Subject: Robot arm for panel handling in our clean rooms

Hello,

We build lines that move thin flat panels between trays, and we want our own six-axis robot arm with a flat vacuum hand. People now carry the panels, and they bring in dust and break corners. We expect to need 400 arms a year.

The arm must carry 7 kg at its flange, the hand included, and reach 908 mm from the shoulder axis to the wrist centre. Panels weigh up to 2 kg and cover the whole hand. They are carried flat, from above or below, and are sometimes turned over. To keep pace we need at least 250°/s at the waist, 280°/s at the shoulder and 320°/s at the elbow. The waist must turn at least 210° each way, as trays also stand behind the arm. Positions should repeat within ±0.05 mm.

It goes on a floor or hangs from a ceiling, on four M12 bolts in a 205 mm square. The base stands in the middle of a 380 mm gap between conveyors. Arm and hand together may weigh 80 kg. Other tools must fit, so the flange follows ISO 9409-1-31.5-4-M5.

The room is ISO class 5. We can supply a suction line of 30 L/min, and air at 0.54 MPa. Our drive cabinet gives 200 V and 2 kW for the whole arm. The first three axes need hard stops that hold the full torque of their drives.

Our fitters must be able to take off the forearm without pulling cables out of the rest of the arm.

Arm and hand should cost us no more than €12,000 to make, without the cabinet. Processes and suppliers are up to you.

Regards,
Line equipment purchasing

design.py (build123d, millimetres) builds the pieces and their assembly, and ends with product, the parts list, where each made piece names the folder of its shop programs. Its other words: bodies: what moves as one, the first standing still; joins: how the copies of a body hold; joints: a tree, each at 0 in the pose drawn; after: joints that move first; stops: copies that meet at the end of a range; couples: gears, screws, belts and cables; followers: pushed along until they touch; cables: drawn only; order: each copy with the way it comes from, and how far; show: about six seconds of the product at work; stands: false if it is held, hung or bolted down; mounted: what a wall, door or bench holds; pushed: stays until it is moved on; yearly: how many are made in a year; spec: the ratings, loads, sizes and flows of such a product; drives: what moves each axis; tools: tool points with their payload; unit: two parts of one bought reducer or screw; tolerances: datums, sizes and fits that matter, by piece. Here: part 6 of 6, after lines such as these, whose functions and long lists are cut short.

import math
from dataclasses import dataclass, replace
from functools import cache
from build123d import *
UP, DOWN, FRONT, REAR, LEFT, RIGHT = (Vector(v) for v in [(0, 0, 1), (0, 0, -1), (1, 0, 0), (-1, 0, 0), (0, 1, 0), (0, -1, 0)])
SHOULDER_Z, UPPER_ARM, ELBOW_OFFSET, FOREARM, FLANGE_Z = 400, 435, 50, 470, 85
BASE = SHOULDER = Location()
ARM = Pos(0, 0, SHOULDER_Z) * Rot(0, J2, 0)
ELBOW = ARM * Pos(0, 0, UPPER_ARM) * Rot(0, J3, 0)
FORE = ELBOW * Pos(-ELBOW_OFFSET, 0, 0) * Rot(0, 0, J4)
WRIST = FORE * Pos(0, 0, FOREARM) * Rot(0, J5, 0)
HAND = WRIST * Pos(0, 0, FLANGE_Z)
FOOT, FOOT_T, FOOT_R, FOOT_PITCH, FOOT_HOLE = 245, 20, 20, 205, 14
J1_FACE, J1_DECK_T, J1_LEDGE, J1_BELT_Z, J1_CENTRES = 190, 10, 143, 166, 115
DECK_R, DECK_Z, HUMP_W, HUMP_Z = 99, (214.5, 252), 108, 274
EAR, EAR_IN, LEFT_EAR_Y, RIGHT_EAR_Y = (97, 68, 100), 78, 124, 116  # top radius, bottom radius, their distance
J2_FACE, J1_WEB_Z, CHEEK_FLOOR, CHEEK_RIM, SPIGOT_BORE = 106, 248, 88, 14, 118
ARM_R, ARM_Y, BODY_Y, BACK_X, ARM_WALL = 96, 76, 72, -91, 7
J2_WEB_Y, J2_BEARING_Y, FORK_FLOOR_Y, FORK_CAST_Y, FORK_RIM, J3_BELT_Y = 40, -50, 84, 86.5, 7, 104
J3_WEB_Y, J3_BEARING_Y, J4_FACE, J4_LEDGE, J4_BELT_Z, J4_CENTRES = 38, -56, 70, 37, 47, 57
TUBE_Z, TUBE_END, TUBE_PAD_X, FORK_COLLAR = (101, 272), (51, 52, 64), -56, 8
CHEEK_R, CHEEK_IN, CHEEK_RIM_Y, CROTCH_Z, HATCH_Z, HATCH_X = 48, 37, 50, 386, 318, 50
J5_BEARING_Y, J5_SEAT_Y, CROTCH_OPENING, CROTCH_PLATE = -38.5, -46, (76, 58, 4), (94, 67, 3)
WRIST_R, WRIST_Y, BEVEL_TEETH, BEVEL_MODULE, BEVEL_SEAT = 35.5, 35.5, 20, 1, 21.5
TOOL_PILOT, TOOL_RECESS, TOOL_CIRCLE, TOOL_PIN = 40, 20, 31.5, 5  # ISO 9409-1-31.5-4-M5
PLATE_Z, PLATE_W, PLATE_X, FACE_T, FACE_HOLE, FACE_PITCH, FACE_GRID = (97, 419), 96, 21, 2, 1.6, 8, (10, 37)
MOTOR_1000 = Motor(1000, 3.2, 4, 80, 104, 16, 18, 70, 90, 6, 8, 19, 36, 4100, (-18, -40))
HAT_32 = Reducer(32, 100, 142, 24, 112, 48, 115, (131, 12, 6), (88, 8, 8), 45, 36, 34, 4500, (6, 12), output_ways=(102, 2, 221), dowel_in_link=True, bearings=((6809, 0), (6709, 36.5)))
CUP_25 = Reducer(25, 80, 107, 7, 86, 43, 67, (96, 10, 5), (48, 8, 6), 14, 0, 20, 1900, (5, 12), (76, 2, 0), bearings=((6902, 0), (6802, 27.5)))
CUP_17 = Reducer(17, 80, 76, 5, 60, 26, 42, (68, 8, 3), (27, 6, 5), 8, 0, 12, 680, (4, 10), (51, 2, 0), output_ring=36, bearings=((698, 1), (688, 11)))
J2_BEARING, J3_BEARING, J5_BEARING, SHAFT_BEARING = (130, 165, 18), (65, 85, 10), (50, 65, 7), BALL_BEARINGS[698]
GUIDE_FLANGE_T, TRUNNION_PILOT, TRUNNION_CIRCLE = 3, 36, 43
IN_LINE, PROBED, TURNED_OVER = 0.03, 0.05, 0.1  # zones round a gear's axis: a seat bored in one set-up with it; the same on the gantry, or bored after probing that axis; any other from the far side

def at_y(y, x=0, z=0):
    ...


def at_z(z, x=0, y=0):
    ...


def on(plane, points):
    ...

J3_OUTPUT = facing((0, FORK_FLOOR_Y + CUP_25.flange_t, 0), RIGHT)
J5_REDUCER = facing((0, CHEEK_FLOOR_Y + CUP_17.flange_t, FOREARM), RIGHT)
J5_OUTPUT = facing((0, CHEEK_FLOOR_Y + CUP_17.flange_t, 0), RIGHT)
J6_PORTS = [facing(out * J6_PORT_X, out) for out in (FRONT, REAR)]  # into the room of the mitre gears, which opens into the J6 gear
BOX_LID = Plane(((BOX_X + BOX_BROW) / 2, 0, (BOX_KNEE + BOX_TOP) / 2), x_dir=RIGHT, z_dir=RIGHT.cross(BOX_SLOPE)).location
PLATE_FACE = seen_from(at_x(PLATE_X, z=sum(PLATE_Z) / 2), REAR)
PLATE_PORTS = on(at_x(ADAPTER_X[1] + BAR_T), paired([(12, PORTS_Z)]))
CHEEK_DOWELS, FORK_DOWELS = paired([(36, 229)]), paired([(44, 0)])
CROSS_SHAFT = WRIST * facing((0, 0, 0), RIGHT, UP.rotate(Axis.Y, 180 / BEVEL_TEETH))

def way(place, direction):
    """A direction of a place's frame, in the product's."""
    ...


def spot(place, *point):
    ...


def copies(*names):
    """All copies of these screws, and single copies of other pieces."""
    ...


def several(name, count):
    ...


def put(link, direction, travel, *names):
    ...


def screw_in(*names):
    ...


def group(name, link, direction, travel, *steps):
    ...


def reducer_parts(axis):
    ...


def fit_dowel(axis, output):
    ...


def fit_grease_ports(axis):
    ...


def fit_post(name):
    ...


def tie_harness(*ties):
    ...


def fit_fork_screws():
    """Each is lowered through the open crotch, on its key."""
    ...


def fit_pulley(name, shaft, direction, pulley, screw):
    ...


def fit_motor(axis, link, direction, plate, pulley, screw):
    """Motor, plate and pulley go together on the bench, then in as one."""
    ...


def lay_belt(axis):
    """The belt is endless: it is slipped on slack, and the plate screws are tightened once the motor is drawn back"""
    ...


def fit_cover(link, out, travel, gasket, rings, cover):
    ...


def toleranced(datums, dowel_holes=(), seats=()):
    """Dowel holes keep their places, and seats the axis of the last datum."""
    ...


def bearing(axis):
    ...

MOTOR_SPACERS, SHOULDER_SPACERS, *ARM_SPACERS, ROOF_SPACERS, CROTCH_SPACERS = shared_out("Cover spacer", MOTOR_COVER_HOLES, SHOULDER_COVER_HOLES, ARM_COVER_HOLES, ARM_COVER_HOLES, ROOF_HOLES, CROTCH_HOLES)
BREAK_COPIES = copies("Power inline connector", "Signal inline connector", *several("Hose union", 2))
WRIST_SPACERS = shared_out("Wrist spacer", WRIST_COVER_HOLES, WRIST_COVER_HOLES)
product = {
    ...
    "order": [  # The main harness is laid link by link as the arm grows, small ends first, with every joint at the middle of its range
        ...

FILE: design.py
        # The forearm's harness goes into its tube on the bench; its tails pass down the J4 guide tube before their contacts are latched into the connectors.
        *group("forearm tube", FORE, UP, 20, {"put": copies("Forearm tube")}, put(FORE, DOWN, 15, "J4 dowel"), put(FORE, REAR, 25, *several("Forearm air fitting", 2), "Forearm cable gland"), *screw_in("Tube plug")),
        *screw_in("J4 output screw"), fit_post("Tie post-2"), tie_harness("Forearm cable tie"),
        # Both harnesses are coupled in the open elbow; parted there, they let the J4 belt or the whole forearm come off.
        fit_post("Elbow tie post-1"), *(put(ELBOW, DOWN, 70, coupling) for coupling in BREAK_COPIES), tie_harness("Elbow cable tie"),
        put(FORE, UP, 20, *several("Fork dowel", 2)), put(FORE, UP, 20, "Forearm fork"), *fit_fork_screws(),
        *fit_motor("J5", FORE, LEFT, "Small motor plate-2", "Small pulley-2", "Small set screw, thread lock-2"), *fit_motor("J6", FORE, RIGHT, "Small motor plate-3", "Small pulley-4", "Small set screw, thread lock-4"),
        # The J5 motor is plugged in through the hand window, and the J6 motor through the open crotch.
        *fit_cover(FORE, UP, 140, "Crotch gasket", CROTCH_SPACERS, "Crotch cover"), *screw_in("Crotch cover screw"),
        *(put(FORE, UP, 14, bolt, pad) for bolt, pad in zip(copies("J5 stop bolt"), several("J5 stop pad", 2))),
        put(FORE, RIGHT, 25, *bearing("J5")), *group("wrist", FORE, REAR, 110, {"put": copies("Wrist housing")}, put(WRIST, LEFT, 10, "J5 seal"),
               *(put(WRIST * port, UP, 12, f"{name}-{k + 1}") for k, port in enumerate(J6_PORTS) for name in ("Sealing washer", "Wrist grease plug, thread lock"))),
        *group("J5 gear", FORE, LEFT, 50, reducer_parts("J5"), fit_dowel("J5", WRIST * J5_OUTPUT), put(FORE, RIGHT, 8, "J5 output O-ring"),
               *fit_pulley("J5", FORE * J5_REDUCER, DOWN, "Small pulley-3", "Small set screw, thread lock-3"), *fit_grease_ports("J5")),
        *screw_in("J5 flange screw", "J5 output screw"),
        *group("trunnion", WRIST, RIGHT, 70, {"put": copies("J5 trunnion")}, put(WRIST, LEFT, 14, "Trunnion O-ring"), put(WRIST, RIGHT, 15, "Cross shaft seal"),
               *group("cross shaft", WRIST, RIGHT, 50, {"put": copies("Cross shaft")}, put(WRIST, LEFT, 45, "Shaft bearing inner ring-2", "Shaft bearing outer ring-2")),
               put(WRIST, LEFT, 22, "Shaft bearing inner ring-1", "Shaft bearing outer ring-1"), put(WRIST, LEFT, 25, "Bevel gear-1"), put(CROSS_SHAFT, FRONT, 10, "Gear set screw, thread lock-1")),
        *screw_in("Trunnion screw"), *fit_pulley("J6", CROSS_SHAFT, UP, "J6 pulley", "Small set screw, thread lock-5"),
        *group("J6 gear", WRIST, UP, 60, reducer_parts("J6"), put(WRIST, DOWN, 8, "J6 flange O-ring"), put(WRIST, UP, 8, "J6 output O-ring"),
               put(WRIST, DOWN, 25, "Bevel gear-2"), put(WRIST, FRONT, 10, "Gear set screw, thread lock-2")),
        # The nose cap and its screws go on with anaerobic flange sealant.
        *group("nose cap", WRIST, UP, 25, {"put": copies("Nose cap")}, put(WRIST, DOWN, 8, "J6 seal")), *screw_in("J6 flange screw"),
        *group("tool flange", HAND, UP, 15, {"put": copies("Tool flange")}, put(HAND, DOWN, 12, "J6 dowel"), put(HAND, UP, 15, "Tool dowel")), *screw_in("Tool flange screw"),
        lay_belt("J5"), lay_belt("J6"), *screw_in("J5 plate screw", "J6 plate screw"),
        *fit_cover(FORE, LEFT, 25, "Wrist gasket-1", WRIST_SPACERS[0], "Wrist cover-1"), *fit_cover(FORE, RIGHT, 25, "Wrist gasket-2", WRIST_SPACERS[1], "Wrist cover-2"),
        *screw_in("Left wrist cover screw", "Right wrist cover screw", "Wrist cover plug"),
        put(FORE, FRONT, 10, "Hand cover"), {"put": copies("Hand cover screw"), "path": [list(way(FORE, FRONT * 19)), list(way(FORE, RIGHT * 170))]},
        put(ELBOW, DOWN + REAR, 20, *several("Saddle tape", 2)), put(ELBOW, DOWN, 90, "Elbow cover"), *screw_in("Crown front screw", "Crown heel screw"),
        put(BASE, RIGHT, 35, "Main harness wrap-2", "Arm harness wrap"),  # each is wound round the harness first
        put(BASE, RIGHT, 35, "Harness clamp-2", "Harness clamp-3"), *screw_in("Cheek clamp screw", "Arm clamp screw"),
        *fit_cover(ARM, LEFT, 25, "Arm gasket-1", ARM_SPACERS[0], "Arm cover-1"), *fit_cover(ARM, RIGHT, 25, "Arm gasket-2", ARM_SPACERS[1], "Arm cover-2"),
        *screw_in("Left arm cover screw", "Right arm cover screw"),
        put(ARM, REAR, 15, "Back plate"), *screw_in("Back plate screw"),
        *fit_cover(BASE, RIGHT, 15, "Shoulder gasket", SHOULDER_SPACERS, "Shoulder cover"), *fit_cover(BASE, RIGHT, 80, "Motor cover gasket", MOTOR_SPACERS, "Motor cover"),
        *screw_in("Shoulder cover screw", "Motor cover screw"),
        *group("strain relief", BASE, REAR, 70, {"put": copies("Relief bracket")}, put(BASE, RIGHT, 8, *several("Relief nut", 2)),
               put(BASE, LEFT, 35, "Main harness wrap-1"), put(BASE, LEFT, 35, "Harness clamp-1"), *screw_in("Base clamp screw")), *screw_in("Relief screw"),
        put(BASE, REAR, 10, *several("Earth terminal", 2)), *screw_in("Earth screw"), put(BASE, UP, 10, "Roof gasket"), put(BASE, UP, 6, *ROOF_SPACERS),
        *group("connector box", BASE, REAR, 40, {"put": copies("Connector box")}, put(BOX_LID, DOWN, 8, *several("Lid nut", 4)), put(BASE, FRONT, 8, *several("Socket nut", 8)),
               put(BASE, RIGHT, 10, "Box side-1"), put(BASE, LEFT, 10, "Box side-2"), put(BASE, REAR, 30, "Power socket", "Signal socket"), *screw_in("Socket screw"),
               put(BASE, REAR, 25, *several("Base air fitting", 2), "Suction fitting"), put(BASE, FRONT, 22, *several("Union nut", 2), "Fitting nut"), put(BASE, FRONT, 25, "Floor tape")),
        *screw_in("Roof screw", "Left box screw", "Right box screw"),
        {"put": copies("Power harness plug", "Signal harness plug"), "path": [list(FRONT * 14), list(UP * 150)]},  # plugs and hoses are pushed home through the lid's window
        *group("lid", BOX_LID, UP, 40, {"put": copies("Box lid")}, put(BOX_LID, UP, 12, *several("Board standoff", 4)), put(BOX_LID, DOWN, 10, "Battery board"),
               put(BOX_LID, DOWN, 10, *several("Cell holder", 3)), *screw_in("Board screw"), put(BOX_LID, DOWN, 20, *several("Backup cell", 3))),
        *screw_in("Lid screw"), put(BASE, REAR, 25, "Power plug", "Signal plug"), put(BASE, DOWN, 10, "Bottom plate"), *screw_in("Bottom plate screw"),
        put(FORE, REAR, 15, "Valve bracket"), *screw_in("Bracket screw"),
        put(FORE, RIGHT, 15, "Junction box", "Vacuum switch"), *screw_in("Junction box screw", "Switch screw"),
        put(FORE, RIGHT, 15, "Ejector plate"), *screw_in("Ejector plate screw"), put(FORE, RIGHT, 15, "Sensing ejector", "Ejector"), *screw_in("Ejector screw"),
        put(HAND, UP, 15, "Hand adapter"), *screw_in("Adapter screw"), put(HAND, FRONT, 15, "Hand bar"), *screw_in("Bar screw"),
        *group("vacuum plate", HAND, UP, 50, {"put": copies("Vacuum plate")}, put(HAND, REAR, 10, "Suction face"), *screw_in("Face screw"), put(HAND, FRONT, 20, *several("Plate air fitting", 2))),
        *screw_in("Vacuum plate screw"), tie_harness("Hose tie"),
    ],
    "show": [
        {"move": {"J2": 20, "J3": -65, "J5": 109}, "seconds": 1.2},
        {"move": {"J1": -55, "J2": 52, "J3": -85, "J5": 88, "J6": 180}, "seconds": 1.1},
        {"move": {"J1": 0, "J2": 15, "J3": -90, "J4": 93, "J5": 147, "J6": 90}, "seconds": 1.1},
        {"move": {"J1": 65, "J2": 52, "J3": -85, "J4": 0, "J5": 88, "J6": 180}, "seconds": 1.1},
        {"move": {"J1": 0, "J2": 20, "J3": -65, "J5": 109, "J6": 0}, "seconds": 1},
        {"move": {"J2": 0, "J3": 0, "J5": 0}, "seconds": 1},
    ],

    "tolerances": {
        "Shoulder": toleranced([(60, 0, DECK_Z[0] + 8), (HAT_32.output / 2, 0, J1_FACE + HAT_32.length - 3)], on(at_y(3 - EAR_IN), CHEEK_DOWELS)),
        "Shoulder cheek": toleranced([(0, -EAR_IN, 300), (J2_BEARING[0] / 2, J2_BEARING_Y - 9, SHOULDER_Z)], on(at_y(-3 - EAR_IN), CHEEK_DOWELS)),
        "Forearm tube": toleranced([(0, 50, TUBE_Z[1])], on(at_z(TUBE_Z[1] - 3), FORK_DOWELS)),
        "Forearm fork": toleranced([(0, 50, TUBE_Z[1]), (CUP_17.pilot / 2, CHEEK_IN + 3, FOREARM)], on(at_z(TUBE_Z[1] + 3), FORK_DOWELS), [((J5_BEARING[1] / 2, J5_BEARING_Y - 3, FOREARM), IN_LINE)]),
        "Upper arm": toleranced([(52, J2_FACE - HAT_32.length, 0), (HAT_32.output / 2, J2_FACE - HAT_32.length + 3, 0)],
                                seats=[((MOTOR_1000.pilot / 2, J2_WEB_Y + 3, 0), PROBED), ((J2_BEARING[1] / 2, J2_BEARING_Y - 9, 0), TURNED_OVER), ((CUP_25.pilot / 2, -ARM_Y - 4, UPPER_ARM), TURNED_OVER)]),
        "Elbow": toleranced([(0, J3_OUTPUT.position.Y - CUP_25.length, 31), (CUP_25.output / 2, J3_OUTPUT.position.Y - CUP_25.length + 2, 0)], seats=[((J3_BEARING[1] / 2, J3_BEARING_Y - 5, 0), PROBED)]),
        "Wrist housing": toleranced([(0, J5_OUTPUT.position.Y - CUP_17.length, 19), (CUP_17.output / 2, J5_OUTPUT.position.Y - CUP_17.length + 1.5, 0)], seats=[((TRUNNION_PILOT / 2, -WRIST_Y + 8, 0), TURNED_OVER)]),
    },
    "stands": False,
    "mounted": copies("Base"),
    "spec": {
        "grams": 67000 + 3000,  # the arm, and an estimate for the hand with its valves
        "volts": 200, "watts": 2000, "mates": [["Base-1", f"holes {FOOT_PITCH}"], ["Tool flange-1", f"PCD {TOOL_CIRCLE}"]],
        "flows": [{"of": "air", "bar": 0.8, "in": list(spot(HAND * PLATE_FACE, FACE_PITCH / 2, 0, FACE_T / 2)), "out": list(spot(HAND, PLATE_PORTS[0] + (11, 0, -18))), "bore": 1.5}],  # 0.8 bar under the room's
    },
}
